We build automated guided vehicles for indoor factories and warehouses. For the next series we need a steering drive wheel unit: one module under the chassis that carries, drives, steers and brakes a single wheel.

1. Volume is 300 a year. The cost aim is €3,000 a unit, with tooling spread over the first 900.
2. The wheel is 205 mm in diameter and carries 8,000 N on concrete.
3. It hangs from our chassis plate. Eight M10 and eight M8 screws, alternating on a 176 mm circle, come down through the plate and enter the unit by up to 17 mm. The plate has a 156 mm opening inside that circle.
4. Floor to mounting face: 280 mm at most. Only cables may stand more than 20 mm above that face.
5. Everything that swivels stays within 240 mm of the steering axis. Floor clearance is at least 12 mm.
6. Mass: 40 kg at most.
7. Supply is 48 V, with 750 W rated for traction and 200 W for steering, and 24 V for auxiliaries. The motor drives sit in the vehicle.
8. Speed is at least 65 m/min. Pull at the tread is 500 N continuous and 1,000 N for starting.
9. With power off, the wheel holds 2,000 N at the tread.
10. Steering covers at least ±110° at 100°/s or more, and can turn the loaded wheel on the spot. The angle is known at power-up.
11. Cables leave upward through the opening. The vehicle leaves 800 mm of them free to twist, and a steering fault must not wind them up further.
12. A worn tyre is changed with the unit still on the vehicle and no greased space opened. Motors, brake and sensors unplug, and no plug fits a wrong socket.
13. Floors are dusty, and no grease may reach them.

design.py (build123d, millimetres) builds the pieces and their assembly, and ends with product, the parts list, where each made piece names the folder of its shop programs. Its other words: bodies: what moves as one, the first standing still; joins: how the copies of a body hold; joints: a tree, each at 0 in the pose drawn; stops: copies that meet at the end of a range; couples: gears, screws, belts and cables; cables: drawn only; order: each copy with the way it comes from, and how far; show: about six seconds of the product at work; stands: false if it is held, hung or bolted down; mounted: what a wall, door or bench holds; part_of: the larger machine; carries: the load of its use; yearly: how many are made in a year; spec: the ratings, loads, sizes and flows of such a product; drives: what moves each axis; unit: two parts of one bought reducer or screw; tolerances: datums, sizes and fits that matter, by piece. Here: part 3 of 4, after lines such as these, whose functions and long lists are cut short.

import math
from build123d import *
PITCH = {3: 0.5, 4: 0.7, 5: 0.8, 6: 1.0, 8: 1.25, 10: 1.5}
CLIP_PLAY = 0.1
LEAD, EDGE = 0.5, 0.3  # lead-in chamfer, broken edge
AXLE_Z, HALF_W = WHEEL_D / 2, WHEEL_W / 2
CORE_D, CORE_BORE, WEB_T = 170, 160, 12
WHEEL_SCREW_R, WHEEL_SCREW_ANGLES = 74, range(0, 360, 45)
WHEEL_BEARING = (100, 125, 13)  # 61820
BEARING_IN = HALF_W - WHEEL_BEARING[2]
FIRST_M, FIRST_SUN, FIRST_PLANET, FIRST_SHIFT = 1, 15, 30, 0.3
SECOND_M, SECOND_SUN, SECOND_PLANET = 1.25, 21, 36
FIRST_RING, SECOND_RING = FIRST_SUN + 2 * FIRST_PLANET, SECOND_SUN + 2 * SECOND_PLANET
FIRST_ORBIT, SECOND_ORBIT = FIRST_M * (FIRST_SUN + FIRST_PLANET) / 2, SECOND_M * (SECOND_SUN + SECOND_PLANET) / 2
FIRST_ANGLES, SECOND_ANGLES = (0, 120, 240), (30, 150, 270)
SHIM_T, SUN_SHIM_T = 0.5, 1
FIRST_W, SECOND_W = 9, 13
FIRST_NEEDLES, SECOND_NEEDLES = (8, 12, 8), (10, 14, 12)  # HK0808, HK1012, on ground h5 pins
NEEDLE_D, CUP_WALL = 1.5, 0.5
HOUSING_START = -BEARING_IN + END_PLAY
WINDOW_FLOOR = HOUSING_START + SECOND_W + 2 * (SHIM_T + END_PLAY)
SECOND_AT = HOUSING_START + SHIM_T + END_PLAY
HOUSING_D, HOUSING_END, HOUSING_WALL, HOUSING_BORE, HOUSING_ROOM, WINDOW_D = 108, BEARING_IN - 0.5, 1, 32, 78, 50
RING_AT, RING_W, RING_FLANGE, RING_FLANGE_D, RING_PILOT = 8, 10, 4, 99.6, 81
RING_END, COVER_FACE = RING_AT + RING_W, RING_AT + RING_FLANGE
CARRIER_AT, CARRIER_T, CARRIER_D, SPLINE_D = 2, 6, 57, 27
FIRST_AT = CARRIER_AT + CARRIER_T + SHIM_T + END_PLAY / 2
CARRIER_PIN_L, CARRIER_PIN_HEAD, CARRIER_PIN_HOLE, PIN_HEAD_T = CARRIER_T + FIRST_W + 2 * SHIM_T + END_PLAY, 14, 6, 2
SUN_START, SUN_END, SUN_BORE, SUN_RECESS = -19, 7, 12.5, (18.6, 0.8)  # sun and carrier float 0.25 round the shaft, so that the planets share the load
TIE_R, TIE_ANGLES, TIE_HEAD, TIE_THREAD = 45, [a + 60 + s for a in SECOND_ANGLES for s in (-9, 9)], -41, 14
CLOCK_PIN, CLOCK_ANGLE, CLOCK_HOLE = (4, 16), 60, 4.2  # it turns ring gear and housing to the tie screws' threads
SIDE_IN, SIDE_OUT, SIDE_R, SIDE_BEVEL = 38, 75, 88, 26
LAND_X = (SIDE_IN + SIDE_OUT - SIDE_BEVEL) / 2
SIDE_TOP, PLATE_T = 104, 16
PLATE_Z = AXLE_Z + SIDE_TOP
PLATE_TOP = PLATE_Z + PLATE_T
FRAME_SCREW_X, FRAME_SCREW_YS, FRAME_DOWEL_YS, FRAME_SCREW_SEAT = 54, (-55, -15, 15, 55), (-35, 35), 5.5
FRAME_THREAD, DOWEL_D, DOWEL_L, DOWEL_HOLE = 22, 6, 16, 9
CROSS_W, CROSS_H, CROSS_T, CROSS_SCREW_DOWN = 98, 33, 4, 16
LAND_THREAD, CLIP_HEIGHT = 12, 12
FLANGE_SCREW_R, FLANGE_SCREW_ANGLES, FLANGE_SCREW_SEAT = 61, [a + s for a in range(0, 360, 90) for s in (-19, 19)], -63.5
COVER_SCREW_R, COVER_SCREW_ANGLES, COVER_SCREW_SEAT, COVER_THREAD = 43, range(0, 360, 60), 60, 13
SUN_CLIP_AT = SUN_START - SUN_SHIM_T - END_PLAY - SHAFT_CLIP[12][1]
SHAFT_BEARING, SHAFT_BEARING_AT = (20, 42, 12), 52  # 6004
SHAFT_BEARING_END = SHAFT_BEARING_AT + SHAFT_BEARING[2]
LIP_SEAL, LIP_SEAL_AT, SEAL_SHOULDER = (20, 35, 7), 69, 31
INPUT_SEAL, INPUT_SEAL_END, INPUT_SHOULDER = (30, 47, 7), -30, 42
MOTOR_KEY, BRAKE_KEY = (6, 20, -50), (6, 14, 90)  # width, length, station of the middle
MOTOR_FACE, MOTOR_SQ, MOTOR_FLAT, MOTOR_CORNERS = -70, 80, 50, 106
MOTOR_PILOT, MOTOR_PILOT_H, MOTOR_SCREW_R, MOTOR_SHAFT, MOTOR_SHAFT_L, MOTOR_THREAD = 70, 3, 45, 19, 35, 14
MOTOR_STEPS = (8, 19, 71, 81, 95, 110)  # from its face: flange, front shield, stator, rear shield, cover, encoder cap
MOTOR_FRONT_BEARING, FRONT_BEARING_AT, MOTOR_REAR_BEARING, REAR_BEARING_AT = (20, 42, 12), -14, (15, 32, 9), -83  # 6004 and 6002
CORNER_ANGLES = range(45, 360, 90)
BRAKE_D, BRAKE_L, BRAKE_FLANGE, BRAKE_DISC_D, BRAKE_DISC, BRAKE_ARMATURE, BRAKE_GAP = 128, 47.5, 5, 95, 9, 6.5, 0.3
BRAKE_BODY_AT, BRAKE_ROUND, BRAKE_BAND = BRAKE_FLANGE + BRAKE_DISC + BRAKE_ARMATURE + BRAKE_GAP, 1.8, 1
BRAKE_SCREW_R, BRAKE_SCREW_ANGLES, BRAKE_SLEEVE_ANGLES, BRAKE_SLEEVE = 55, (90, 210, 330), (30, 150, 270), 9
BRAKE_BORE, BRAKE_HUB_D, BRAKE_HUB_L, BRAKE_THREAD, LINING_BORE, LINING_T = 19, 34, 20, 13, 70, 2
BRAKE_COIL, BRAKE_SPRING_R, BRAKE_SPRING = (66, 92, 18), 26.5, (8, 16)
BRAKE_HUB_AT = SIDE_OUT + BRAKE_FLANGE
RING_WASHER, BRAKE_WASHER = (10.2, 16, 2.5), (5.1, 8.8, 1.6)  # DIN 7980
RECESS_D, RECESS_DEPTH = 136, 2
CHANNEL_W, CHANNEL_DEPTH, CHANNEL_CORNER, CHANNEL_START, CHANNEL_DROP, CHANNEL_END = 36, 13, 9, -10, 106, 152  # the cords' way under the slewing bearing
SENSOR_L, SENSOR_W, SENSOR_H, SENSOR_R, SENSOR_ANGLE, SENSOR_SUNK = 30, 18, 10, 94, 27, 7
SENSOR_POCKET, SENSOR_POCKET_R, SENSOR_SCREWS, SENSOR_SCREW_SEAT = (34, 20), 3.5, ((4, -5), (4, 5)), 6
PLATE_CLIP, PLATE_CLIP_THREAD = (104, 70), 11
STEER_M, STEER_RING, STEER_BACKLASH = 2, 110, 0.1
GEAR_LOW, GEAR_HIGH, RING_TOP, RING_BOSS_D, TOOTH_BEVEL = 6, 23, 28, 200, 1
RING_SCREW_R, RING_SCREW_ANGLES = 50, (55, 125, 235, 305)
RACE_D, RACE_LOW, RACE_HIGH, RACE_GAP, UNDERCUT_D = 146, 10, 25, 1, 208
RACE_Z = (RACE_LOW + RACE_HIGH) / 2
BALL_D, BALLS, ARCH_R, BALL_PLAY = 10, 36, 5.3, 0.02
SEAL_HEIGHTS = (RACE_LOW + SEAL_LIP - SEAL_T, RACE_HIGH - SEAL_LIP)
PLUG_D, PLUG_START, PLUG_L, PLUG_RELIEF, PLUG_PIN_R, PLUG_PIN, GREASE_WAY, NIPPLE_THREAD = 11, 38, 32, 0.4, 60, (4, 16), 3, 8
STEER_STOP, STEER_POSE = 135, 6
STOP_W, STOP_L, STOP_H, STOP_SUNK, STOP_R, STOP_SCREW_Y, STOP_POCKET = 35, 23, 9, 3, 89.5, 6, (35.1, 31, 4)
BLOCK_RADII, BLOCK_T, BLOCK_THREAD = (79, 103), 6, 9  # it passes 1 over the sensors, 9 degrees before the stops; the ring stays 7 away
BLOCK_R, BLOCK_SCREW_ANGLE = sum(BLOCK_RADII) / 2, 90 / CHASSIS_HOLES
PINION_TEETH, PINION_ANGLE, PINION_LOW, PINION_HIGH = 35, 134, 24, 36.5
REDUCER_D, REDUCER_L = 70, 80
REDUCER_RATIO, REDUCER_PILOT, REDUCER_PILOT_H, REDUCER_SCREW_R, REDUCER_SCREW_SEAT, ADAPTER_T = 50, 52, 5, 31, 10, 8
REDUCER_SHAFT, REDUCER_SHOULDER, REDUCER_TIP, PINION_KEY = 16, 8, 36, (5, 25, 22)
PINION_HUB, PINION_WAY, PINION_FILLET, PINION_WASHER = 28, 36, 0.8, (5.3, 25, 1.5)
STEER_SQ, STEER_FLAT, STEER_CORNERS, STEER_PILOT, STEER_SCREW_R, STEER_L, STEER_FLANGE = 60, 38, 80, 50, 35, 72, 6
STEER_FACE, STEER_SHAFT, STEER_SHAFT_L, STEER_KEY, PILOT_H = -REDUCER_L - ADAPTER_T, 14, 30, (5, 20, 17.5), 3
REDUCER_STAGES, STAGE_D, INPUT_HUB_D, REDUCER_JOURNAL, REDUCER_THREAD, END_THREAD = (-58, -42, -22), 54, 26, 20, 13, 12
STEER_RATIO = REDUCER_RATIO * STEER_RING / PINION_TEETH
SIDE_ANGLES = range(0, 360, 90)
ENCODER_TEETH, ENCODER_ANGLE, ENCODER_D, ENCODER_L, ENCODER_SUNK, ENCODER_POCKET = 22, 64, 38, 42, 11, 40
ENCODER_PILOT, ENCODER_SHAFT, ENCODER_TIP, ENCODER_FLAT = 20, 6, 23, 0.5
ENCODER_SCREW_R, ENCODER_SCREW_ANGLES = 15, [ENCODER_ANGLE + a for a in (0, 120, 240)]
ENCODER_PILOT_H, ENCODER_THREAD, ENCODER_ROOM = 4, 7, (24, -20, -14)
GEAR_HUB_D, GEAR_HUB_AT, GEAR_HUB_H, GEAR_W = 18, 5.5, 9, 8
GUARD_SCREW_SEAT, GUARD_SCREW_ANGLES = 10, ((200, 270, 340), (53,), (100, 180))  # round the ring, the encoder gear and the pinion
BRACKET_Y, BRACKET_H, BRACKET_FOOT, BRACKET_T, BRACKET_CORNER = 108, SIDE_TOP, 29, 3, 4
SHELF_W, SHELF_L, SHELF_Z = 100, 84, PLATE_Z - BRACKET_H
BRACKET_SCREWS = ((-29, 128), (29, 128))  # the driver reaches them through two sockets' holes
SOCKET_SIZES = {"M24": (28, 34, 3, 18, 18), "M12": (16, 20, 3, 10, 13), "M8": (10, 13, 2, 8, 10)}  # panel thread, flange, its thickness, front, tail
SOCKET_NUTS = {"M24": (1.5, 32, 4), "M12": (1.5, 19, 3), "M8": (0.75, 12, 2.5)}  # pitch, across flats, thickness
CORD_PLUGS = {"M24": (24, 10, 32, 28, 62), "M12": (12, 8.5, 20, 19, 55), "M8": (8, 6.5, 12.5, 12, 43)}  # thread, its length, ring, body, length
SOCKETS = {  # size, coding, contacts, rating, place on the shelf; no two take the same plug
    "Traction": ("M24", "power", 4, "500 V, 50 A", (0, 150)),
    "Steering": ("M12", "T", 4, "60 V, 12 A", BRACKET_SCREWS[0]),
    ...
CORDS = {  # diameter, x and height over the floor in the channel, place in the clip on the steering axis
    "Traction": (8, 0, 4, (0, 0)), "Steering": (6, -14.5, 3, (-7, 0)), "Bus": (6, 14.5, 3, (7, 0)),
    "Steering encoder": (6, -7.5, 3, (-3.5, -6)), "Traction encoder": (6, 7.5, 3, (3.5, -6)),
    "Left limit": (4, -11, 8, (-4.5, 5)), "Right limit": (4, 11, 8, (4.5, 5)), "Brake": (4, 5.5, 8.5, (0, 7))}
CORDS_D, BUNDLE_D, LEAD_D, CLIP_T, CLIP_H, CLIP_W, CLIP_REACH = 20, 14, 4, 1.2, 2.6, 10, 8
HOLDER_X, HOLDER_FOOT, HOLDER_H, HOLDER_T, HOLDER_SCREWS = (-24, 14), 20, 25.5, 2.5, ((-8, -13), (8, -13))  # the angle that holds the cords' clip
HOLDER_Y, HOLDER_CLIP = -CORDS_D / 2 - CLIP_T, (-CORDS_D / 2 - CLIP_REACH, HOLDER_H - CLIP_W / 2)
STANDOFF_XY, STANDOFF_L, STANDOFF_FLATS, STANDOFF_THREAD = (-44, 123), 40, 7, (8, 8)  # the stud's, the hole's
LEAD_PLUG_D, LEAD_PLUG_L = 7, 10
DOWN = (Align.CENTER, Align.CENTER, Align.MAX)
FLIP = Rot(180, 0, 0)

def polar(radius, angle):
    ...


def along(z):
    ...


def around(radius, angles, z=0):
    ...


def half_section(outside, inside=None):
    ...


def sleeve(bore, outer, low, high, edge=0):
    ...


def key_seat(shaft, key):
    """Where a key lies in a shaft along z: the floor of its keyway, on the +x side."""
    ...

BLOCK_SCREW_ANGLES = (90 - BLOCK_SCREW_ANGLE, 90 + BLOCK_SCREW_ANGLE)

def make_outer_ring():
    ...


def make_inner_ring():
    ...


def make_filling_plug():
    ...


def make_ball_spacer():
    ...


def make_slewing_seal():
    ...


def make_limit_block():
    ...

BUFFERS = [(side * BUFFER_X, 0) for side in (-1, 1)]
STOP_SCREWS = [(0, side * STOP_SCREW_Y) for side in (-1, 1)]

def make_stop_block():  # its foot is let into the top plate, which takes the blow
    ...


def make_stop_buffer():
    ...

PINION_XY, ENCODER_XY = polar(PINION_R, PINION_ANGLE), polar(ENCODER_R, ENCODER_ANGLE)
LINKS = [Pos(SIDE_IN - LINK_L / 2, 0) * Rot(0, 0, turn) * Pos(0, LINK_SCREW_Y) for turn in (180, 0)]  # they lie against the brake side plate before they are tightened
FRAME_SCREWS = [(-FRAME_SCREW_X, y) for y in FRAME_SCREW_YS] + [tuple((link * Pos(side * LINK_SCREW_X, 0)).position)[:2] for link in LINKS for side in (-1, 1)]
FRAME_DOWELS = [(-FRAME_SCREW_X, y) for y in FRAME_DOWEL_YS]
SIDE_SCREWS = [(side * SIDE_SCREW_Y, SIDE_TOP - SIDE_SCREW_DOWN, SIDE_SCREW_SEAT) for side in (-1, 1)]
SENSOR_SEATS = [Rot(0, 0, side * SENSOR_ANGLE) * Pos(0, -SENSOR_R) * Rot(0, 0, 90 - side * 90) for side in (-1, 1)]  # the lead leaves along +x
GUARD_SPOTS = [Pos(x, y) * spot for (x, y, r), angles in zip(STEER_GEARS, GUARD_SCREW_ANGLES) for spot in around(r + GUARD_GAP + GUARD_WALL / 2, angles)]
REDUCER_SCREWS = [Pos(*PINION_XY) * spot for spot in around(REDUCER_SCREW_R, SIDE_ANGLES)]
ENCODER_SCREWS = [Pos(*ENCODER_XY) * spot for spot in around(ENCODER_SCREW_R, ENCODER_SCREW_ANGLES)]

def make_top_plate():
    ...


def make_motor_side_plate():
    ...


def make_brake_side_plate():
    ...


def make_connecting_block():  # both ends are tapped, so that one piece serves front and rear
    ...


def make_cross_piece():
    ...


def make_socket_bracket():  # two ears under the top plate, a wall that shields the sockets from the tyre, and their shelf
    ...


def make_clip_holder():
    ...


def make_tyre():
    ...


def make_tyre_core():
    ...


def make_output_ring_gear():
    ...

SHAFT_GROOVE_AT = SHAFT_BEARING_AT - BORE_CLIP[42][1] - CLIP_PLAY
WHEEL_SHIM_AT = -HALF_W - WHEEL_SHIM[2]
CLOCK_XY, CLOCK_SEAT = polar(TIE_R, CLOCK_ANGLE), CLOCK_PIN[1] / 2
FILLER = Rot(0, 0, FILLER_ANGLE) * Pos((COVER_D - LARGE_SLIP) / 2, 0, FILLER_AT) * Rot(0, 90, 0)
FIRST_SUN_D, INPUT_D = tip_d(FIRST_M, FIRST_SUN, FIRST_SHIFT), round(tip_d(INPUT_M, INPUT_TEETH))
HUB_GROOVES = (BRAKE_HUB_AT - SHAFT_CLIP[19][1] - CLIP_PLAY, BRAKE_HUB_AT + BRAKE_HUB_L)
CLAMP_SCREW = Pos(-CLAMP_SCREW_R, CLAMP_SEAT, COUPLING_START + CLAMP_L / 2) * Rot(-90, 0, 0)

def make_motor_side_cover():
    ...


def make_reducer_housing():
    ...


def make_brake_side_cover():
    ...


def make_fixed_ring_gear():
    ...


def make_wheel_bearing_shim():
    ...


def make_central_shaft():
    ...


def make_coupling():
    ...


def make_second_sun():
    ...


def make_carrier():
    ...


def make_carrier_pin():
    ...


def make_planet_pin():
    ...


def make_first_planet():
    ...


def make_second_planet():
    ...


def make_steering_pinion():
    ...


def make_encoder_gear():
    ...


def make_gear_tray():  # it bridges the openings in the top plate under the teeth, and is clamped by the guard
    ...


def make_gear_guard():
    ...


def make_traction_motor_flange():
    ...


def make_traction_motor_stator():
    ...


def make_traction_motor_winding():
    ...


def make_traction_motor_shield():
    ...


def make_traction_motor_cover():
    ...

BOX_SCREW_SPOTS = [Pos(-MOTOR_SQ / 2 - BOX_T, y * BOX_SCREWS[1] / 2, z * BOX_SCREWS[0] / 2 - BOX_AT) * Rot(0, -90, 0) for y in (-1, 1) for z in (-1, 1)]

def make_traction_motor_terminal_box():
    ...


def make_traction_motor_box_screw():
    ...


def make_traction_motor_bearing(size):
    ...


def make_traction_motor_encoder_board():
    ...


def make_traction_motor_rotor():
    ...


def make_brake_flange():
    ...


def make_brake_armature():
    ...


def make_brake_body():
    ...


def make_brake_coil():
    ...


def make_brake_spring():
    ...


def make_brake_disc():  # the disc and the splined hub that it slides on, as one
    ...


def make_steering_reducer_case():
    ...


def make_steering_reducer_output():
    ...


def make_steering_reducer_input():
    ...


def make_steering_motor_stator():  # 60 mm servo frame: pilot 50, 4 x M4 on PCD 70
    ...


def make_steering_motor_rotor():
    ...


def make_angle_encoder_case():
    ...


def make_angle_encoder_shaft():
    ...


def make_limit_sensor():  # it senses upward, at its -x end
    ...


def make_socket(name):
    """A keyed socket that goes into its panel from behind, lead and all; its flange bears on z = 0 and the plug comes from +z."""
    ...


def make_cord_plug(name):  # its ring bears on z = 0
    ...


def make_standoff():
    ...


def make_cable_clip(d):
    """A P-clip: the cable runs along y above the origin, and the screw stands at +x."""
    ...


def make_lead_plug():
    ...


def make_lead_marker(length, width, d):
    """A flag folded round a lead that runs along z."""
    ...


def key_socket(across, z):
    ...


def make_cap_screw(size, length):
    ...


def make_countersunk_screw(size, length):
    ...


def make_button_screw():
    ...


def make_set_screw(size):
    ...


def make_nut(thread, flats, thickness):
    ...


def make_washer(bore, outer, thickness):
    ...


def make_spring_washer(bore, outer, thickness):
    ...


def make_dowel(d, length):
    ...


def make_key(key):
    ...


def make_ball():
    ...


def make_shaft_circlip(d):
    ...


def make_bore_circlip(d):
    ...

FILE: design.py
def make_bearing_inner(size):
    bore, outer, width = size
    with BuildPart() as ring:
        revolve(sleeve(bore, bore + 0.32 * (outer - bore), 0, width, 0.5), Axis.Z)
        with Locations((0, 0, width / 2)):
            Torus((bore + outer) / 4, 0.13 * (outer - bore), mode=Mode.SUBTRACT)
    return ring.part


def make_bearing_outer(size):
    """The outer ring, with its two seals."""
    bore, outer, width = size
    lip, land = bore + 0.32 * (outer - bore) + 0.1, outer - 0.32 * (outer - bore)
    with BuildPart() as ring:
        revolve(half_section([(outer, 0, 0.5), (outer, width, 0.5)],
                             [(land, 0), (land, 0.4), (lip, 0.4), (lip, 1), (land, 1), (land, width - 1), (lip, width - 1), (lip, width - 0.4), (land, width - 0.4), (land, width)]), Axis.Z)
        with Locations((0, 0, width / 2)):
            Torus((bore + outer) / 4, 0.13 * (outer - bore), mode=Mode.SUBTRACT)
    return ring.part


def make_bearing_balls(size, count):
    bore, outer, width = size
    with BuildPart() as balls:
        revolve(sleeve((bore + outer) / 2 - 1.2, (bore + outer) / 2 + 1.2, width / 2 - 1, width / 2 + 1), Axis.Z)
        with Locations((0, 0, width / 2)):
            with PolarLocations((bore + outer) / 4, count):
                Sphere(0.127 * (outer - bore))
    return balls.part


def make_needle_cup(size):
    bore, outer, width = size
    with BuildPart() as cup:
        Cylinder(outer / 2, width)
        fillet(cup.edges().filter_by(GeomType.CIRCLE), 0.8 * CUP_WALL)
        Cylinder(outer / 2 - CUP_WALL, width - 2 * CUP_WALL, mode=Mode.SUBTRACT)
        Cylinder(bore / 2 + 0.2 * NEEDLE_D, width, mode=Mode.SUBTRACT)
    return cup.part


def make_needles(size, count):
    bore, _, width = size
    middle, room = (bore + NEEDLE_D) / 2, width - 2 * CUP_WALL
    with BuildPart() as needles:
        Cylinder(middle + 0.25 * NEEDLE_D, room - 0.2)  # the cage
        Cylinder(middle - 0.2 * NEEDLE_D, room, mode=Mode.SUBTRACT)
        with PolarLocations(middle, count):
            Cylinder(NEEDLE_D / 2 - 0.01, room - 0.4 * NEEDLE_D - 0.6)
    return needles.part


def make_lip_seal(size):  # its lip faces -z
    bore, outer, width = size
    with BuildPart() as seal:
        revolve(half_section([(outer - 4, 0), (outer, 0, 0.5), (outer, width, 0.5)],
                             [(outer - 4, 5), (bore + 4, 5), (bore + 4.6, 0.5), (bore + 3, 0.5), (bore, 2), (bore + 3, 5), (bore + 3, width)]), Axis.Z)
    return seal.part


def make_grease_nipple():  # angled: its head points to +x
    head = Plane((0, 0, 8), x_dir=(0, 0, -1), z_dir=(1, 0, 0))
    with BuildPart() as nipple:
        revolve(half_section([(6, -5.5, 0.6), (6, 0)]), Axis.Z)
        extrude(Rot(0, 0, 30) * key_socket(9, 0), 12.5)
        revolve(head.location * half_section([(6, 0), (6, 4.5), (4.9, 5.9), (4.9, 7.3), (6.5, 8.3), (6.5, 9.4), (3.2, 12)]), Axis(head.origin, head.z_dir))
        with Locations(head.offset(12)):
            Cylinder(1, 1, mode=Mode.SUBTRACT)
            with Locations((0, 0, -0.9)):
                Sphere(0.9)  # the ball that closes it
        with Locations(head.origin):
            Cylinder(1.25, 13.5, align=DOWN, mode=Mode.SUBTRACT)
    return nipple.part


# ================================================================ places
def meshed(angle, teeth, way, other):
    """The turn of a gear with other teeth that stands toward way from a gear turned by angle."""
    return way + 180 + 180 / other - (angle - way) * teeth / other


AXLE = Plane((0, 0, AXLE_Z), x_dir=(0, 1, 0), z_dir=(1, 0, 0)).location
PLATE, DECK = Pos(0, 0, PLATE_Z), Pos(0, 0, PLATE_TOP)
CHASSIS = DECK * Rot(0, 0, STEER_POSE)
MOTOR, BRAKE = AXLE * Pos(0, 0, MOTOR_FACE), AXLE * Pos(0, 0, SIDE_OUT)
SHAFT_TURN = 180
SHAFT = AXLE * Rot(0, 0, SHAFT_TURN)
FIRST_PLANETS = [AXLE * Pos(*polar(FIRST_ORBIT, a), FIRST_AT) * Rot(0, 0, meshed(SHAFT_TURN, FIRST_SUN, a, FIRST_PLANET)) for a in FIRST_ANGLES]
SECOND_TURNS = [meshed(0, SECOND_SUN, a, SECOND_PLANET) for a in SECOND_ANGLES]
SECOND_PLANETS = [AXLE * Pos(*polar(SECOND_ORBIT, a), SECOND_AT) * Rot(0, 0, turn) for a, turn in zip(SECOND_ANGLES, SECOND_TURNS)]
WHEEL = AXLE * Rot(0, 0, SECOND_ANGLES[0] + (SECOND_TURNS[0] - SECOND_ANGLES[0]) * SECOND_PLANET / SECOND_RING)
WHEEL_BEARINGS = [AXLE * Pos(0, 0, z) for z in (-HALF_W, BEARING_IN)]
REDUCER = PLATE * Pos(*PINION_XY)
STEER_MOTOR = REDUCER * Pos(0, 0, STEER_FACE)
PINION_PLACE = REDUCER * Rot(0, 0, meshed(STEER_POSE, STEER_RING, PINION_ANGLE, PINION_TEETH))
ENCODER = PLATE * Pos(*ENCODER_XY, ENCODER_SUNK)
ENCODER_TURN = meshed(STEER_POSE, STEER_RING, ENCODER_ANGLE, ENCODER_TEETH)
ENCODER_SPIN = ENCODER * Rot(0, 0, ENCODER_TURN)
SENSORS = [Pos(0, 0, PLATE_TOP - SENSOR_SUNK) * seat for seat in SENSOR_SEATS]
CROSS_PIECES = [Rot(0, 0, turn) * Pos(0, -SIDE_R, PLATE_Z) * Rot(90, 0, 0) for turn in (0, 180)]
PLUG_PLACE = DECK * Rot(0, 0, 90) * Pos(0, -PLUG_START, RACE_Z) * Rot(90, 0, 0)
STOP, HOLDER = DECK * Pos(0, -STOP_R), DECK * Pos(0, HOLDER_Y, -RECESS_DEPTH)
ROW = [(k * 180 / BALLS + 180) % 360 - 180 for k in range(2 * BALLS)]  # balls and spacers by turns, in degrees from the filling hole
SOCKET_PLACES = {name: Pos(*spot, SHELF_Z) for name, (*_, spot) in SOCKETS.items()}
STANDOFF = Pos(*STANDOFF_XY, SHELF_Z) * FLIP
BUNDLE_CLIP = STANDOFF * along(STANDOFF_L)
CORDS_CLIP = HOLDER * Pos(HOLDER_CLIP[0], 0, HOLDER_CLIP[1]) * Rot(-90, 0, 180)
LEAD_CLIPS = [Pos(LAND_X, SIDE_R, AXLE_Z + CLIP_HEIGHT) * Rot(-90, 0, 180), PLATE * Pos(*PLATE_CLIP) * Rot(0, 180, 0)]
MARKER_AT, MARKER_WAY = (-91.5, -101, 83), (0.27, -0.25, 0.93)  # from the wheel's centre
LEAD_PLUG_AT, LEAD_PLUG_WAY = (96, -109, 101), (0.9, 0.4, 0)
LEAD_PLUG = along(AXLE_Z) * Plane(LEAD_PLUG_AT, x_dir=Vector(LEAD_PLUG_WAY).cross(Vector(0, 0, 1)), z_dir=LEAD_PLUG_WAY).location


def socket(name):
    return SOCKET_PLACES[name] * make_socket(name)


def cord_plug(name):
    return SOCKET_PLACES[name] * along(SOCKET_SIZES[SOCKETS[name][0]][3]) * make_cord_plug(name)


def socket_nuts(size):
    nut = make_nut(SOCKET_SIZES[size][0], *SOCKET_NUTS[size][1:])
    return [SOCKET_PLACES[name] * along(BRACKET_T) * nut for name in SOCKETS if SOCKETS[name][0] == size]


def at(places, piece):
    return [place * piece for place in places]


if __name__ == "__main__":
    m8x25, m5x16, m4x12, m4x12_sunk, m3x10 = make_cap_screw(8, 25), make_cap_screw(5, 16), make_cap_screw(4, 12), make_countersunk_screw(4, 12), make_cap_screw(3, 10)
    assembly = Compound(children=[
        CHASSIS * make_outer_ring(),  # Outer ring-1
        CHASSIS * along(RACE_LOW - BLOCK_T) * make_limit_block(),  # Limit block-1
        *at([CHASSIS * spot * FLIP for spot in around(BLOCK_R, BLOCK_SCREW_ANGLES, RACE_LOW - BLOCK_T)], make_countersunk_screw(5, 12)),  # Limit block screw, thread lock
        DECK * make_inner_ring(),  # Inner ring-1
        *at([DECK * spot for spot in around(RACE_D / 2, ROW[::2], RACE_Z)], make_ball()),  # Ball
        *at([DECK * Rot(0, 0, a) * Pos(RACE_D / 2 * math.cos(math.pi / BALLS), 0, RACE_Z) * Rot(90, 0, 90) for a in ROW[1::2]], make_ball_spacer()),  # Ball spacer
        PLUG_PLACE * make_filling_plug(),  # Filling plug-1
        DECK * Pos(PLUG_PIN_R, 0, 0.5 - RECESS_DEPTH) * make_dowel(*PLUG_PIN),  # Plug pin-1
        PLUG_PLACE * Rot(0, 180, 90) * make_grease_nipple(),  # Grease nipple-1
        *at([DECK * along(z) for z in SEAL_HEIGHTS], make_slewing_seal()),  # Slewing seal
        *at([DECK * spot for spot in around(RING_SCREW_R, RING_SCREW_ANGLES, RING_TOP)], make_spring_washer(*RING_WASHER)),  # Spring washer
        *at([DECK * spot for spot in around(RING_SCREW_R, RING_SCREW_ANGLES, RING_TOP + RING_WASHER[2])], make_cap_screw(10, 45)),  # Ring screw
        PLATE * make_top_plate(),  # Top plate-1
        *at([PLATE * Pos(x, y, FRAME_SCREW_SEAT) for x, y in FRAME_SCREWS], m8x25),  # Frame screw, thread lock
        *at([PLATE * Pos(x, y, -DOWEL_L / 2) for x, y in FRAME_DOWELS], make_dowel(DOWEL_D, DOWEL_L)),  # Frame dowel
        STOP * make_stop_block(),  # Stop block-1
        *at([STOP * Pos(x, y, STOP_H) for x, y in STOP_SCREWS], make_countersunk_screw(4, 20)),  # Stop block screw, thread lock
        *at([STOP * Pos(*spot) for spot in BUFFERS], make_stop_buffer()),  # Stop buffer
        *at(SENSORS, make_limit_sensor()),  # Limit sensor
        *at([sensor * Pos(x, y, SENSOR_SCREW_SEAT) for sensor in SENSORS for x, y in SENSOR_SCREWS], make_cap_screw(3, 12)),  # Sensor screw, thread lock
        AXLE * make_motor_side_plate(),  # Motor side plate-1
        AXLE * make_brake_side_plate(),  # Brake side plate-1
        *at([PLATE * link for link in LINKS], make_connecting_block()),  # Connecting block
        *at([AXLE * Pos(*spot) for spot in SIDE_SCREWS], make_cap_screw(8, 40)),  # Side screw, thread lock
        *at(CROSS_PIECES, make_cross_piece()),  # Cross piece
        *at([cross * Pos(side * LAND_X, -CROSS_SCREW_DOWN, CROSS_T) for cross in CROSS_PIECES for side in (-1, 1)], m4x12_sunk),  # Cross piece screw, thread lock
        *at([AXLE * spot * FLIP for spot in around(FLANGE_SCREW_R, FLANGE_SCREW_ANGLES, FLANGE_SCREW_SEAT)], m8x25),  # Flange screw, thread lock
        *at([AXLE * spot for spot in around(COVER_SCREW_R, COVER_SCREW_ANGLES, COVER_SCREW_SEAT)], m8x25),  # Cover screw, thread lock
        AXLE * make_motor_side_cover(),  # Motor side cover-1
        AXLE * make_reducer_housing(),  # Reducer housing-1
        AXLE * along(RING_AT) * make_fixed_ring_gear(),  # Fixed ring gear-1
        AXLE * make_brake_side_cover(),  # Brake side cover-1
        AXLE * Pos(*CLOCK_XY, COVER_FACE - CLOCK_SEAT) * make_dowel(*CLOCK_PIN),  # Clocking pin-1
        AXLE * FILLER * along(-EDGE) * make_set_screw(5),  # Grease plug, thread lock-1
        AXLE * along(WHEEL_SHIM_AT) * make_wheel_bearing_shim(),  # Wheel bearing shim-1
        *at([AXLE * spot * FLIP for spot in around(TIE_R, TIE_ANGLES, TIE_HEAD)], make_cap_screw(6, 70)),  # Tie screw, thread lock
        *at([AXLE * spot for spot in around(SECOND_ORBIT, SECOND_ANGLES, HOUSING_WALL)], make_planet_pin()),  # Planet pin
        *at(SECOND_PLANETS, make_second_planet()),  # Second planet
        *at([planet * along(SECOND_W / 2) for planet in SECOND_PLANETS], make_needle_cup(SECOND_NEEDLES)),  # Second planet bearing cup
        *at([planet * along(SECOND_W / 2) for planet in SECOND_PLANETS], make_needles(SECOND_NEEDLES, 18)),  # Second planet bearing needles
        *at([AXLE * spot for z in (WINDOW_FLOOR - SHIM_T, HOUSING_START) for spot in around(SECOND_ORBIT, SECOND_ANGLES, z)], make_washer(10.1, 16, SHIM_T)),  # Second planet shim
        AXLE * make_second_sun(),  # Second sun-1
        *at([AXLE * along(z) for z in (SUN_END, SUN_START - SUN_SHIM_T)], make_washer(12.1, 18, SUN_SHIM_T)),  # Sun shim
        SHAFT * along(SUN_CLIP_AT) * make_shaft_circlip(INPUT_D),  # Sun circlip-1
        AXLE * along(CARRIER_AT) * make_carrier(),  # Carrier-1
        *at([AXLE * spot for spot in around(FIRST_ORBIT, FIRST_ANGLES, CARRIER_AT)], make_carrier_pin()),  # Carrier pin
        *at(FIRST_PLANETS, make_first_planet()),  # First planet
        *at([planet * along(FIRST_W / 2) for planet in FIRST_PLANETS], make_needle_cup(FIRST_NEEDLES)),  # First planet bearing cup
        *at([planet * along(FIRST_W / 2) for planet in FIRST_PLANETS], make_needles(FIRST_NEEDLES, 15)),  # First planet bearing needles
        *at([AXLE * spot for z in (CARRIER_T, CARRIER_PIN_L - SHIM_T) for spot in around(FIRST_ORBIT, FIRST_ANGLES, CARRIER_AT + z)], make_washer(8.1, 14, SHIM_T)),  # First planet shim
        SHAFT * make_central_shaft(),  # Central shaft-1
        SHAFT * make_coupling(),  # Coupling-1
        SHAFT * key_seat(MOTOR_SHAFT, MOTOR_KEY).location * make_key(MOTOR_KEY),  # Motor key-1
        SHAFT * CLAMP_SCREW * m5x16,  # Coupling screw, thread lock-1
        SHAFT * key_seat(BRAKE_BORE, BRAKE_KEY).location * make_key(BRAKE_KEY),  # Brake key-1
        AXLE * along(SHAFT_BEARING_AT) * make_bearing_inner(SHAFT_BEARING),  # Shaft bearing inner ring-1
        AXLE * along(SHAFT_BEARING_AT) * make_bearing_outer(SHAFT_BEARING),  # Shaft bearing outer ring-1
        AXLE * along(SHAFT_BEARING_AT) * make_bearing_balls(SHAFT_BEARING, 9),  # Shaft bearing balls-1
        AXLE * along(SHAFT_GROOVE_AT + CLIP_PLAY) * make_bore_circlip(42),  # Shaft bearing bore circlip-1
        AXLE * along(SHAFT_BEARING_END) * make_shaft_circlip(20),  # Shaft bearing circlip-1
        AXLE * along(LIP_SEAL_AT) * make_lip_seal(LIP_SEAL),  # Shaft seal-1
        AXLE * along(INPUT_SEAL_END) * FLIP * make_lip_seal(INPUT_SEAL),  # Input seal-1
        *at([AXLE * along(z) for z in (HUB_GROOVES[0] + CLIP_PLAY, HUB_GROOVES[1])], make_shaft_circlip(19)),  # Brake hub circlip
        *at(WHEEL_BEARINGS, make_bearing_inner(WHEEL_BEARING)),  # Wheel bearing inner ring
        *at(WHEEL_BEARINGS, make_bearing_outer(WHEEL_BEARING)),  # Wheel bearing outer ring
        *at(WHEEL_BEARINGS, make_bearing_balls(WHEEL_BEARING, 33)),  # Wheel bearing balls
        WHEEL * make_output_ring_gear(),  # Output ring gear-1
        WHEEL * make_tyre_core(),  # Tyre core-1
        WHEEL * make_tyre(),  # Tyre-1
        *at([WHEEL * spot for spot in around(WHEEL_SCREW_R, WHEEL_SCREW_ANGLES, WEB_T / 2)], make_cap_screw(6, 20)),  # Wheel screw, thread lock
        MOTOR * make_traction_motor_flange(),  # Traction motor flange-1
        MOTOR * make_traction_motor_stator(),  # Traction motor stator-1
        MOTOR * make_traction_motor_winding(),  # Traction motor winding-1
        MOTOR * make_traction_motor_shield(),  # Traction motor shield-1
        MOTOR * make_traction_motor_cover(),  # Traction motor cover-1
        MOTOR * make_traction_motor_terminal_box(),  # Traction motor terminal box-1
        *at([MOTOR * spot for spot in BOX_SCREW_SPOTS], make_traction_motor_box_screw()),  # Traction motor box screw

        MOTOR * along(FRONT_BEARING_AT) * make_traction_motor_bearing(MOTOR_FRONT_BEARING),  # Traction motor front bearing-1
        MOTOR * along(REAR_BEARING_AT) * make_traction_motor_bearing(MOTOR_REAR_BEARING),  # Traction motor rear bearing-1
        MOTOR * make_traction_motor_encoder_board(),  # Traction motor encoder board-1
        MOTOR * Rot(0, 0, SHAFT_TURN) * make_traction_motor_rotor(),  # Traction motor rotor-1
        *at([MOTOR * spot * FLIP for spot in around(MOTOR_SCREW_R, CORNER_ANGLES, -MOTOR_STEPS[0])], make_cap_screw(5, 20)),  # Traction motor screw, thread lock
        BRAKE * make_brake_flange(),  # Brake flange-1
        BRAKE * make_brake_armature(),  # Brake armature-1
        BRAKE * make_brake_body(),  # Brake body-1
        BRAKE * make_brake_coil(),  # Brake coil-1
        *at([BRAKE * spot for spot in around(BRAKE_SPRING_R, COVER_SCREW_ANGLES, BRAKE_BODY_AT - BRAKE_GAP)], make_brake_spring()),  # Brake spring
        SHAFT * along(BRAKE_HUB_AT) * make_brake_disc(),  # Brake disc-1
        *at([BRAKE * spot for spot in around(BRAKE_SCREW_R, BRAKE_SCREW_ANGLES, BRAKE_FLANGE)], make_spring_washer(*BRAKE_WASHER)),  # Brake washer
        *at([BRAKE * spot for spot in around(BRAKE_SCREW_R, BRAKE_SCREW_ANGLES, BRAKE_FLANGE + BRAKE_WASHER[2])], m5x16),  # Brake screw, thread lock
        REDUCER * make_steering_reducer_case(),  # Steering reducer case-1
        PINION_PLACE * make_steering_reducer_output(),  # Steering reducer output-1
        REDUCER * make_steering_reducer_input(),  # Steering reducer input-1
        *at([PLATE * spot * along(REDUCER_SCREW_SEAT) for spot in REDUCER_SCREWS], make_cap_screw(5, 20)),  # Steering reducer screw, thread lock
        STEER_MOTOR * make_steering_motor_stator(),  # Steering motor stator-1
        STEER_MOTOR * make_steering_motor_rotor(),  # Steering motor rotor-1
        *at([STEER_MOTOR * spot * FLIP for spot in around(STEER_SCREW_R, CORNER_ANGLES, -STEER_FLANGE)], m4x12),  # Steering motor screw, thread lock
        PINION_PLACE * make_steering_pinion(),  # Steering pinion-1
        PINION_PLACE * key_seat(REDUCER_SHAFT, PINION_KEY).location * make_key(PINION_KEY),  # Pinion key-1
        STEER_MOTOR * key_seat(STEER_SHAFT, STEER_KEY).location * make_key(STEER_KEY),  # Steering key-1
        PINION_PLACE * along(PINION_HIGH) * make_washer(*PINION_WASHER),  # Pinion washer-1
        PINION_PLACE * along(PINION_HIGH + PINION_WASHER[2]) * make_button_screw(),  # Pinion screw, thread lock-1
        ENCODER * make_angle_encoder_case(),  # Angle encoder case-1
        ENCODER_SPIN * make_angle_encoder_shaft(),  # Angle encoder shaft-1
        *at([DECK * spot for spot in ENCODER_SCREWS], m3x10),  # Encoder screw, thread lock
        ENCODER_SPIN * along(GEAR_HUB_AT) * make_encoder_gear(),  # Encoder gear-1
        ENCODER_SPIN * Pos(ENCODER_SHAFT / 2 - ENCODER_FLAT + 6, 0, GEAR_HUB_AT + GEAR_HUB_H / 2) * Rot(0, 90, 0) * make_set_screw(4),  # Encoder set screw, thread lock-1
        DECK * make_gear_tray(),  # Gear tray-1
        DECK * make_gear_guard(),  # Gear guard-1
        *at([DECK * spot * along(GUARD_SCREW_SEAT) for spot in GUARD_SPOTS], make_cap_screw(5, 20)),  # Guard screw, thread lock
        PLATE * Pos(0, BRACKET_Y) * make_socket_bracket(),  # Socket bracket-1
        *at([PLATE * Pos(x, y, -BRACKET_T) * FLIP for x, y in BRACKET_SCREWS], m5x16),  # Bracket screw, thread lock
        socket("Traction"),  # Traction socket-1
        socket("Steering"),  # Steering socket-1
        socket("Bus"),  # Bus socket-1
        socket("Steering encoder"),  # Steering encoder socket-1
        socket("Traction encoder"),  # Traction encoder socket-1
        socket("Left limit"),  # Left limit socket-1
        socket("Right limit"),  # Right limit socket-1
        socket("Brake"),  # Brake socket-1
        cord_plug("Traction"),  # Traction plug-1
        cord_plug("Steering"),  # Steering plug-1
        cord_plug("Bus"),  # Bus plug-1
        cord_plug("Steering encoder"),  # Steering encoder plug-1
        cord_plug("Traction encoder"),  # Traction encoder plug-1
        cord_plug("Left limit"),  # Left limit plug-1
        cord_plug("Right limit"),  # Right limit plug-1
        cord_plug("Brake"),  # Brake plug-1
        *socket_nuts("M24"),  # Large socket nut
        *socket_nuts("M12"),  # Socket nut
        *socket_nuts("M8"),  # Small socket nut
        STANDOFF * make_standoff(),  # Clip standoff-1
        Pos(*STANDOFF_XY, SHELF_Z + BRACKET_T) * make_nut(4, 7, 3.2),  # Standoff nut, thread lock-1
        BUNDLE_CLIP * Pos(-BUNDLE_D / 2 - CLIP_REACH, 0) * make_cable_clip(BUNDLE_D),  # Bundle clip-1
        *at([clip * Pos(-LEAD_D / 2 - CLIP_REACH, 0) for clip in LEAD_CLIPS], make_cable_clip(LEAD_D)),  # Lead clip
        HOLDER * make_clip_holder(),  # Clip holder-1
        CORDS_CLIP * Pos(-CORDS_D / 2 - CLIP_REACH, 0) * make_cable_clip(CORDS_D),  # Cord clip-1
        *at([clip * along(CLIP_H) for clip in (BUNDLE_CLIP, *LEAD_CLIPS, CORDS_CLIP)], make_cap_screw(4, 10)),  # Clip screw, thread lock
        *at([HOLDER * Pos(x, y, HOLDER_T) for x, y in HOLDER_SCREWS], m4x12),  # Holder screw, thread lock
        along(AXLE_Z) * Plane(MARKER_AT, x_dir=Vector(0, 1, 0).cross(Vector(MARKER_WAY)), z_dir=MARKER_WAY).location * make_lead_marker(27, 14, LEAD_D),  # Lead marker-1
        LEAD_PLUG * make_lead_plug(),  # Lead plug-1
        LEAD_PLUG * along(LEAD_PLUG_L / 2) * Rot(0, 0, -30) * make_lead_marker(22, 8, LEAD_PLUG_D),  # Plug marker-1
    ])


# ================================================================ product
def copies(piece, count):
    return [f"{piece}-{k}" for k in range(1, count + 1)]


def made(folder, material, finish, **more):
    return {"folder": folder, "material": material, "finish": finish, **more}


def bought(name, material, finish, grams=None, **more):
    return {"bought": name, "material": material, "finish": finish, **({"grams": grams} if grams else {}), **more}


def screw(name, finish="blackened steel"):
    return {"bought": name, "finish": finish}


def ball_bearing(piece, name, grams):
    return {f"{piece} {part}": bought(name, "bearing steel", "ground steel", share * grams) for part, share in (("inner ring", 0.4), ("outer ring", 0.45), ("balls", 0.15))}


def needle_bearing(piece, name, grams):
    return {f"{piece} cup": bought(name, "case-hardened sheet steel", BRIGHT, 0.55 * grams),
            f"{piece} needles": bought(name, "bearing steel 100Cr6 needles in a steel cage", BRIGHT, 0.45 * grams)}


def threads(size, spots, depth, male=False, pitch=None):
    return [{"male": male, "d": size, "pitch": pitch or PITCH[size], "from": list(spot.position), "to": list((spot * along(-depth)).position)} for spot in spots]


def put(names, way=None, travel=None, **more):
    return {"put": [names] if isinstance(names, str) else names, **({"from": list(way), "travel": travel} if way else {}), **more}


def group(name, *steps):
    return {"group": name, "steps": list(steps)}


def bearing_parts(piece, k=1):
    return [f"{piece} {part}-{k}" for part in ("inner ring", "outer ring", "balls")]


def needle_parts(piece, k):
    return [f"{piece} {part}-{k}" for part in ("cup", "needles")]


def hinge(name, on, moves, place, axis, **more):
    return {"name": name, "type": "hinge", "on": on, "moves": moves, "at": list(place.position), "axis": list(axis), **more}


def fit(d, z, size):
    """A round face about the piece's own axis."""
    return {"at": [d / 2, 0, z], "size": size, "position": 0.05}


def pin_holes(spots):
    return [{"at": list(spot.position), "size": "H7", "position": 0.025} for spot in spots]


def seat(centre, z):
    """The bore that sets a gear's centre distance."""
    return {"at": [*centre, z], "size": "H7", "position": 0.05}


def shoulder(d, z, angle=0):
    """A face of the stack between the wheel bearings."""
    return {"at": [*polar(d / 2, angle), z], "place": 0.03}


def top_face(side):
    """A side plate's height over its pilot: both plates bear on the one top plate."""
    return {"at": [0, SIDE_TOP, side * FRAME_SCREW_X], "place": 0.05}


def drawing(*features):
    return {"general": "ISO 2768-mK", "features": list(features)}


def cable(d, finish, *points):
    """A lead on the fork. Heights count from the axle; a point may carry its direction."""
    return {"d": d, "finish": finish, "through": [["fork", [x, y, AXLE_Z + z], *map(list, way)] for x, y, z, *way in points]}


def socket_end(name, aside=0):
    size, *_, (x, y) = SOCKETS[name]
    return x + aside, y, SHELF_Z - SOCKET_SIZES[size][4] - AXLE_Z, ABOVE


def in_bundle(aside, above):
    return *(along(-AXLE_Z) * BUNDLE_CLIP * Pos(aside - BUNDLE_D / 2 - CLIP_REACH, 0, BUNDLE_D / 2 + CLIP_T - above)).position, REAR


def cord(name, *rise):
    """From its plug up through the top plate, along the channel and up the steering axis."""
    (size, *_, spot), (d, lane, lift, (x, y)) = SOCKETS[name], CORDS[name]
    start = SHELF_Z + SOCKET_SIZES[size][3] - CORD_PLUGS[size][1] + CORD_PLUGS[size][4] - AXLE_Z
    level, top = PLATE_TOP - CHANNEL_DEPTH + lift - AXLE_Z, HOLDER.position.Z + HOLDER_H - AXLE_Z
    bend = top - CLIP_W + 2 - level
    knee = bend * (1 - math.sqrt(0.5))
    return cable(d, GREY_LEAD if d == LEAD_D else BLACK_LEAD, (*spot, start, ABOVE), *rise, (lane, CHANNEL_DROP, level, FRONT), (lane, RECESS_D / 2, level, FRONT),
                 (lane, y + bend, level, FRONT), ((lane + x) / 2, y + knee, level + knee), (x, y, level + bend, ABOVE), (x, y, top, ABOVE))


def sensor_end(k):
    spot = along(-AXLE_Z) * SENSORS[k] * Pos(SENSOR_L / 2, 0, 3.5)
    return *spot.position, tuple(spot.x_axis.direction)


def filling(k):
    """The step that feeds the k-th ball or spacer in through the filling hole and rolls it round to its place."""
    name = f"{'Ball spacer' if k % 2 else 'Ball'}-{k // 2 + 1}"
    step = {"put": [name], "path": [[-RACE_D / 2, 0, 0], [0, 0, 40]]}
    if k:
        return {**step, "turn": {"at": [0, 0, PLATE_TOP], "axis": list(ABOVE), "angle": -ROW[k]}}
    return {**step, "aside": {"Ball spacer-1": [-0.2, 2.05, 0], f"Ball spacer-{BALLS}": [-0.2, -2.05, 0]}}  # the row's gathered slack lets the last ball in


LEFT, RIGHT, FRONT, REAR, ABOVE, BELOW = (-1, 0, 0), (1, 0, 0), (0, -1, 0), (0, 1, 0), (0, 0, 1), (0, 0, -1)
ALLOY, GEAR_STEEL, RING_STEEL, STEEL = "aluminium 6061-T6", "case-hardening steel 16MnCr5", "alloy steel 42CrMo4", "steel C45"
SATIN, PLATED, BLACK, BRIGHT = "#b4b7b0 anodised aluminium", "#a0aa9e zinc steel", "blackened steel", "bright steel"
BLACK_LEAD, GREY_LEAD = "#303030 rubber", "#62655f rubber"
TRACTION_TORQUE, STEER_TORQUE, BRAKE_TORQUE, MOTOR_RPM, WHEEL_LOAD = 2.39, 0.64, 10, 3000, 8000  # N m, rpm, N
TRACTION_EFFICIENCY, STEER_EFFICIENCY = 0.94, 0.9
STEER_PEAK = round(STEER_EFFICIENCY * 2 * STEER_TORQUE * STEER_RATIO)  # the motors give twice their rated torque for seconds
TRACTION = "servo motor, 80 mm frame, 750 W, 48 V, 19.9 A, 3000 rpm, 2.39 N m, with 2500-line encoder"
STEERING = "servo motor, 60 mm frame, 200 W, 48 V, 5.7 A, 3000 rpm, 0.64 N m, with 2500-line encoder"
GEARBOX = f"planetary gearbox, 70 mm frame, {REDUCER_RATIO}:1, 64 N m peak, keyed input hub, reinforced output bearings for 2.8 kN radial"  # it meets 58 N m and 1.8 kN
HOLDING_BRAKE = f"spring-applied brake {BRAKE_TORQUE} N m, 24 V 25 W, bore 19, 128 x 47.5, with flange and varistor"
ABSOLUTE = "multi-turn absolute encoder, 38 mm, 24 V, CANopen"
CONNECTOR_GRAMS = {"M24": 70, "M12": 21, "M8": 7}
THREE = (1, 2, 3)

TRACTION_MOTOR = [f"Traction motor {part}-1" for part in ("flange", "stator", "winding", "shield", "cover", "terminal box", "front bearing", "rear bearing", "encoder board", "rotor")]
TRACTION_MOTOR += copies("Traction motor box screw", 4)
BRAKE_UNIT = [f"Brake {part}-1" for part in ("flange", "armature", "body", "coil", "disc")] + copies("Brake spring", 6)
NUT_COPIES = ["Large socket nut-1", *copies("Socket nut", 4), *copies("Small socket nut", 3)]
KEY_WAY = tuple(SHAFT.x_axis.direction)

ORDER = [
    group("brake cover", put("Brake side cover-1"), put("Clocking pin-1", LEFT, 20), put(bearing_parts("Shaft bearing"), LEFT, 60), put("Shaft bearing bore circlip-1", LEFT, 50),
          put("Central shaft-1", LEFT, 100), put("Shaft bearing circlip-1", RIGHT, 50), put("Shaft seal-1", RIGHT, 45), put(bearing_parts("Wheel bearing", 2), LEFT, 80)),
    put("@brake cover"),
    put("Fixed ring gear-1", LEFT, 60),
    *[group(f"first planet {k}", put(f"First planet-{k}"), put(needle_parts("First planet bearing", k), RIGHT, 15)) for k in THREE],
    *[group(f"pin {k}", put(f"Carrier pin-{k}"), put(f"First planet shim-{k + 3}", LEFT, 20), put(f"@first planet {k}", LEFT, 20), put(f"First planet shim-{k}", LEFT, 12)) for k in THREE],
    group("carrier", put("Second sun-1"), put("Carrier-1", RIGHT, 15), put("Sun shim-1", RIGHT, 10), *[put(f"@pin {k}", RIGHT, 20) for k in THREE]),
    put("@carrier", LEFT, 65),
    put("Sun shim-2", LEFT, 20), put("Sun circlip-1", LEFT, 20),
    group("housing", put("Reducer housing-1"), put(copies("Planet pin", 3), RIGHT, 55)),
    put("@housing", LEFT, 65),
    put(copies("Second planet shim", 3), LEFT, 35),
    *[group(f"second planet {k}", put(f"Second planet-{k}"), put(needle_parts("Second planet bearing", k), LEFT, 18)) for k in THREE],
    *[put(f"@second planet {k}", LEFT, 35) for k in THREE],
    put(copies("Second planet shim", 6)[3:], LEFT, 20),
    put("Output ring gear-1", LEFT, 80),
    put(bearing_parts("Wheel bearing", 1), LEFT, 25),
    group("motor cover", put("Motor side cover-1"), put("Input seal-1", LEFT, 45), put("Wheel bearing shim-1", RIGHT, 20)),
    put("@motor cover", LEFT, 25),
    put(copies("Tie screw, thread lock", 6), LEFT, 90), put("Grease plug, thread lock-1", tuple((AXLE * FILLER).z_axis.direction), 35),
    put("Motor side plate-1", LEFT, 40), put(copies("Flange screw, thread lock", 8), LEFT, 45),  # drawn tight with the cover screws, once both side plates bear on the top plate
    put(copies("Frame dowel", 2), ABOVE, 15), put("Top plate-1", ABOVE, 20), put(copies("Frame screw, thread lock", 4), ABOVE, 45),
    group("tyre", put("Tyre core-1"), put("Tyre-1", in_place="poured")),
    put("@tyre", RIGHT, 200), put(copies("Wheel screw, thread lock", 8), RIGHT, 55),
    put("Brake side plate-1", RIGHT, 130), put(copies("Cover screw, thread lock", 6), RIGHT, 50),
    put("Connecting block-1", FRONT, 100), put("Connecting block-2", REAR, 130),
    put(copies("Side screw, thread lock", 2), RIGHT, 70), put(copies("Frame screw, thread lock", 8)[4:], ABOVE, 45),
    put("Cross piece-1", FRONT, 25), put("Cross piece-2", REAR, 25),
    put(copies("Cross piece screw, thread lock", 2), FRONT, 20), put(copies("Cross piece screw, thread lock", 4)[2:], REAR, 20),
    put("Stop block-1", ABOVE, 15), put(copies("Stop block screw, thread lock", 2), ABOVE, 30), put(copies("Stop buffer", 2), ABOVE, 15),
    put(copies("Limit sensor", 2), ABOVE, 20), put(copies("Sensor screw, thread lock", 4), ABOVE, 25),
    group("slewing bearing", put("Inner ring-1"), put("Outer ring-1", ABOVE, 40),
          *[filling(k) for k in sorted(range(2 * BALLS), key=lambda k: -abs(ROW[k]))],
          {"put": ["Filling plug-1"], "path": [[-52, 0, 0], [0, 0, 40]]}, put("Plug pin-1", BELOW, 25), {"put": ["Grease nipple-1"], "path": [[-25, 0, 0], [0, 0, 40]]},
          put("Slewing seal-1", BELOW, 20), put("Slewing seal-2", ABOVE, 15),
          put("Limit block-1", BELOW, 20), put(copies("Limit block screw, thread lock", 2), BELOW, 25)),
    group("steering motor", put(["Steering motor stator-1", "Steering motor rotor-1"]), put("Steering key-1", RIGHT, 35)),
    group("steering drive", put([f"Steering reducer {part}-1" for part in ("case", "input", "output")]),
          put("@steering motor", BELOW, 40), put(copies("Steering motor screw, thread lock", 4), BELOW, 85),
          put("Pinion key-1", tuple(PINION_PLACE.x_axis.direction), 20)),
    put("@steering drive", BELOW, 45), put(copies("Steering reducer screw, thread lock", 4), ABOVE, 45),
    put("Gear tray-1", ABOVE, 25),  # over the reducer's screws and under the ring's teeth
    put("@slewing bearing", ABOVE, 25), put(copies("Spring washer", 4), ABOVE, 10), put(copies("Ring screw", 4), ABOVE, 55),
    put("Steering pinion-1", ABOVE, 50), put("Pinion washer-1", ABOVE, 20), put("Pinion screw, thread lock-1", ABOVE, 30),
    put(["Angle encoder case-1", "Angle encoder shaft-1"], BELOW, 40), put(copies("Encoder screw, thread lock", 3), ABOVE, 45),
    put("Encoder gear-1", ABOVE, 35), put("Encoder set screw, thread lock-1", tuple(ENCODER_SPIN.x_axis.direction), 30),
    put("Gear guard-1", ABOVE, 30), put(copies("Guard screw, thread lock", 6), ABOVE, 50),
    group("traction motor", put(TRACTION_MOTOR), put("Motor key-1", KEY_WAY, 45), put("Coupling-1", RIGHT, 35),
          put("Coupling screw, thread lock-1", tuple((SHAFT * CLAMP_SCREW).z_axis.direction), 45)),
    put("@traction motor", LEFT, 60), put(copies("Traction motor screw, thread lock", 4), LEFT, 125),
    put("Brake hub circlip-1", RIGHT, 35), put("Brake key-1", KEY_WAY, 30), put(BRAKE_UNIT, RIGHT, 40),
    put(copies("Brake washer", 3), RIGHT, 50), put(copies("Brake screw, thread lock", 3), RIGHT, 70), put("Brake hub circlip-2", RIGHT, 30),
    put("Lead clip-1", REAR, 30), put("Clip screw, thread lock-2", REAR, 30),
    put("Socket bracket-1", REAR, 70), put(copies("Bracket screw, thread lock", 2), BELOW, 125),
    put("Clip standoff-1", BELOW, 15), put("Standoff nut, thread lock-1", ABOVE, 15),
    put([f"{name} socket-1" for name in SOCKETS], BELOW, 25), put(NUT_COPIES, ABOVE, 20), put([f"{name} plug-1" for name in SOCKETS], ABOVE, 15),
    put(["Bundle clip-1", "Lead clip-2"], BELOW, 15), put(copies("Clip screw, thread lock", 3)[::2], BELOW, 20),
    group("cord clip", put("Clip holder-1"), put("Cord clip-1", REAR, 15), put("Clip screw, thread lock-4", REAR, 20)),
    put("@cord clip", ABOVE, 50), put(copies("Holder screw, thread lock", 2), ABOVE, 55),
    put("Lead marker-1", FRONT, 30), put("Lead plug-1", FRONT, 30), put("Plug marker-1", LEAD_PLUG_WAY, 15),
]

MOVING = {
    "wheel": ["Tyre-1", "Tyre core-1", "Output ring gear-1", *copies("Wheel screw, thread lock", 8), *copies("Wheel bearing outer ring", 2)],
    **{f"second planet {k}": [f"Second planet-{k}", f"Second planet bearing cup-{k}"] for k in THREE},
    "carrier": ["Carrier-1", "Second sun-1", *copies("Carrier pin", 3), *copies("First planet bearing needles", 3), *copies("First planet shim", 6)],
    **{f"first planet {k}": [f"First planet-{k}", f"First planet bearing cup-{k}"] for k in THREE},
    "traction rotor": ["Traction motor rotor-1", "Motor key-1", "Coupling-1", "Coupling screw, thread lock-1",
                       "Central shaft-1", *copies("Sun shim", 2), "Sun circlip-1", "Shaft bearing inner ring-1", "Shaft bearing balls-1",
                       "Shaft bearing circlip-1", "Brake key-1", "Brake disc-1", *copies("Brake hub circlip", 2)],
    "pinion": ["Steering pinion-1", "Pinion key-1", "Pinion washer-1", "Pinion screw, thread lock-1", "Steering reducer output-1"],
    "steering rotor": ["Steering motor rotor-1", "Steering key-1", "Steering reducer input-1"],
    "encoder gear": ["Encoder gear-1", "Encoder set screw, thread lock-1", "Angle encoder shaft-1"],
}
FIXED = ["Outer ring-1", "Limit block-1", *copies("Limit block screw, thread lock", 2)]
FORK = [name for entry in ORDER for step in entry.get("steps", [entry]) for name in step["put"]
        if name[0] != "@" and name not in FIXED and not any(name in names for names in MOVING.values())]

product = {
    "name": "Horizontal AGV steering drive wheel",
    "yearly": 300,
    "part_of": "automated guided vehicle",
    "stands": False,
    "mounted": ["Outer ring-1"],  # the chassis screws are the vehicle's
    "pieces": {
        "Outer ring": made("outer_ring", RING_STEEL, BLACK),
        "Inner ring": made("inner_ring", RING_STEEL, BLACK),
        "Filling plug": made("filling_plug", STEEL, BLACK),
        "Ball spacer": made("ball_spacer", "acetal (POM)", "white plastic"),
        "Slewing seal": made("slewing_seal", "rubber NBR", "black rubber"),
        "Limit block": made("limit_block", "mild steel S235", "zinc steel"),
        "Stop block": made("stop_block", "mild steel S235", BLACK),
        "Stop buffer": made("stop_buffer", "TPU", "black rubber"),
        "Top plate": made("top_plate", ALLOY, SATIN),
        "Motor side plate": made("motor_side_plate", ALLOY, SATIN),
        "Brake side plate": made("brake_side_plate", ALLOY, SATIN),
        "Connecting block": made("connecting_block", ALLOY, SATIN),
        "Cross piece": made("cross_piece", ALLOY, "#74766f anodised aluminium"),
        "Socket bracket": made("socket_bracket", "mild steel S235", "zinc steel"),
        "Clip holder": made("clip_holder", "mild steel S235", BLACK),
        "Motor side cover": made("motor_side_cover", STEEL, BLACK),
        "Brake side cover": made("brake_side_cover", STEEL, BLACK),
        "Reducer housing": made("reducer_housing", STEEL, BRIGHT),
        "Wheel bearing shim": made("wheel_bearing_shim", "spring steel", BRIGHT),
        "Fixed ring gear": made("fixed_ring_gear", RING_STEEL, BRIGHT),  # both internal gears are cut at 30 HRC, as the steel is sold
        "Output ring gear": made("output_ring_gear", RING_STEEL, BLACK),
        "Central shaft": made("central_shaft", GEAR_STEEL, BRIGHT),
        "Coupling": made("coupling", STEEL, BRIGHT),
        "Second sun": made("second_sun", GEAR_STEEL, BRIGHT),
        "Carrier": made("carrier", STEEL, BRIGHT),
        "Carrier pin": made("carrier_pin", "bearing steel 100Cr6", BRIGHT),
        "Planet pin": made("planet_pin", "bearing steel 100Cr6", BRIGHT),
        "First planet": made("first_planet", GEAR_STEEL, BRIGHT),
        "Second planet": made("second_planet", GEAR_STEEL, BRIGHT),
        "Tyre core": made("tyre_core", "structural steel S355", BLACK),
        "Tyre": made("tyre", "rubber PU", "#b47c04 plastic"),  # cast polyurethane rubber of 93 Shore A, poured round the primed core and cured in the mould
        "Steering pinion": made("steering_pinion", GEAR_STEEL, BLACK),
        "Encoder gear": made("encoder_gear", ALLOY, "#303030 anodised aluminium"),
        "Gear tray": made("gear_tray", "acetal (POM)", "black plastic"),
        "Gear guard": made("gear_guard", "acetal (POM)", "black plastic"),
        "Traction motor flange": bought(TRACTION, "aluminium", "#777a76 aluminium", 190),
        "Traction motor stator": bought(TRACTION, "laminated steel", "black paint", 950),
        "Traction motor winding": bought(TRACTION, "copper", "copper", 380),
        "Traction motor shield": bought(TRACTION, "aluminium", "#777a76 aluminium", 90),
        "Traction motor cover": bought(TRACTION, "aluminium", "black paint", 130),
        "Traction motor terminal box": bought(TRACTION, "PA6-GF30", "black plastic", 20),
        "Traction motor box screw": bought(TRACTION, "steel", "zinc steel", 0.6),
        "Traction motor front bearing": bought(TRACTION, "bearing steel", "ground steel", 68),
        "Traction motor rear bearing": bought(TRACTION, "bearing steel", "ground steel", 30),
        "Traction motor encoder board": bought(TRACTION, "FR4", "green", 12),
        "Traction motor rotor": bought(TRACTION, "steel with neodymium magnets", BRIGHT, 560),
        "Brake flange": bought(HOLDING_BRAKE, "mild steel S235", PLATED, 400),
        "Brake armature": bought(HOLDING_BRAKE, "mild steel S235", PLATED, 550),
        "Brake body": bought(HOLDING_BRAKE, "mild steel S235", PLATED, 1500),
        "Brake coil": bought(HOLDING_BRAKE, "copper, potted", "copper", 250),
        "Brake spring": bought(HOLDING_BRAKE, "spring steel", BRIGHT, 2),
        "Brake disc": bought(HOLDING_BRAKE, "steel hub, disc with linings", "#5a5148 plastic", 230),
        "Steering reducer case": bought(GEARBOX, "steel and aluminium", "black paint", 1100, threads=threads(5, around(REDUCER_SCREW_R, SIDE_ANGLES), REDUCER_THREAD)
                                        + threads(4, around(STEER_SCREW_R, CORNER_ANGLES, -REDUCER_L), ADAPTER_T)),
        "Steering reducer output": bought(GEARBOX, "steel", BRIGHT, 450, threads=threads(5, [along(REDUCER_TIP)], END_THREAD)),
        "Steering reducer input": bought(GEARBOX, "steel", BRIGHT, 300),
        "Steering motor stator": bought(STEERING, "laminated steel, copper and aluminium", "black paint", 680),
        "Steering motor rotor": bought(STEERING, "steel with neodymium magnets", BRIGHT, 220),
        "Angle encoder case": bought(ABSOLUTE, "aluminium", "black paint", 110, threads=threads(3, around(ENCODER_SCREW_R, ENCODER_SCREW_ANGLES), ENCODER_THREAD)),
        "Angle encoder shaft": bought(ABSOLUTE, "stainless steel 303", BRIGHT, 20),
        "Limit sensor": bought("flat inductive proximity sensor 30 x 18 x 10, flush, 2 mm, 24 V, normally closed", "PBT-GF30", "light grey plastic", 12),
        **{f"{name} socket": bought(f"panel socket {size} {coding}, {pins} pins, rear mount with flat, potted on its lead, {rating}", "brass, nickel plated", "nickel", CONNECTOR_GRAMS[size],
                                    threads=threads(SOCKET_SIZES[size][0], [along(SOCKET_SIZES[size][3])], SOCKET_SIZES[size][3], True, SOCKET_NUTS[size][0])
                                    + threads(CORD_PLUGS[size][0], [along(SOCKET_SIZES[size][3])], CORD_PLUGS[size][1] + 0.5, False, 1))
           for name, (size, coding, pins, rating, _) in SOCKETS.items()},
        **{f"{name} plug": bought(f"plug {size} {coding}, {pins} pins, straight, on 2 m of torsion cord for 180 degrees a metre, {rating}", "PA6 and brass", "black plastic", CONNECTOR_GRAMS[size],
                                  threads=threads(CORD_PLUGS[size][0], [Pos()], CORD_PLUGS[size][1], True, 1))
           for name, (size, coding, pins, rating, _) in SOCKETS.items()},
        **{nut: bought(f"panel nut M{SOCKET_SIZES[size][0]} x {SOCKET_NUTS[size][0]}", "brass, nickel plated", "nickel",
                       threads=threads(SOCKET_SIZES[size][0], [along(SOCKET_NUTS[size][2])], SOCKET_NUTS[size][2], False, SOCKET_NUTS[size][0]))
           for nut, size in (("Large socket nut", "M24"), ("Socket nut", "M12"), ("Small socket nut", "M8"))},
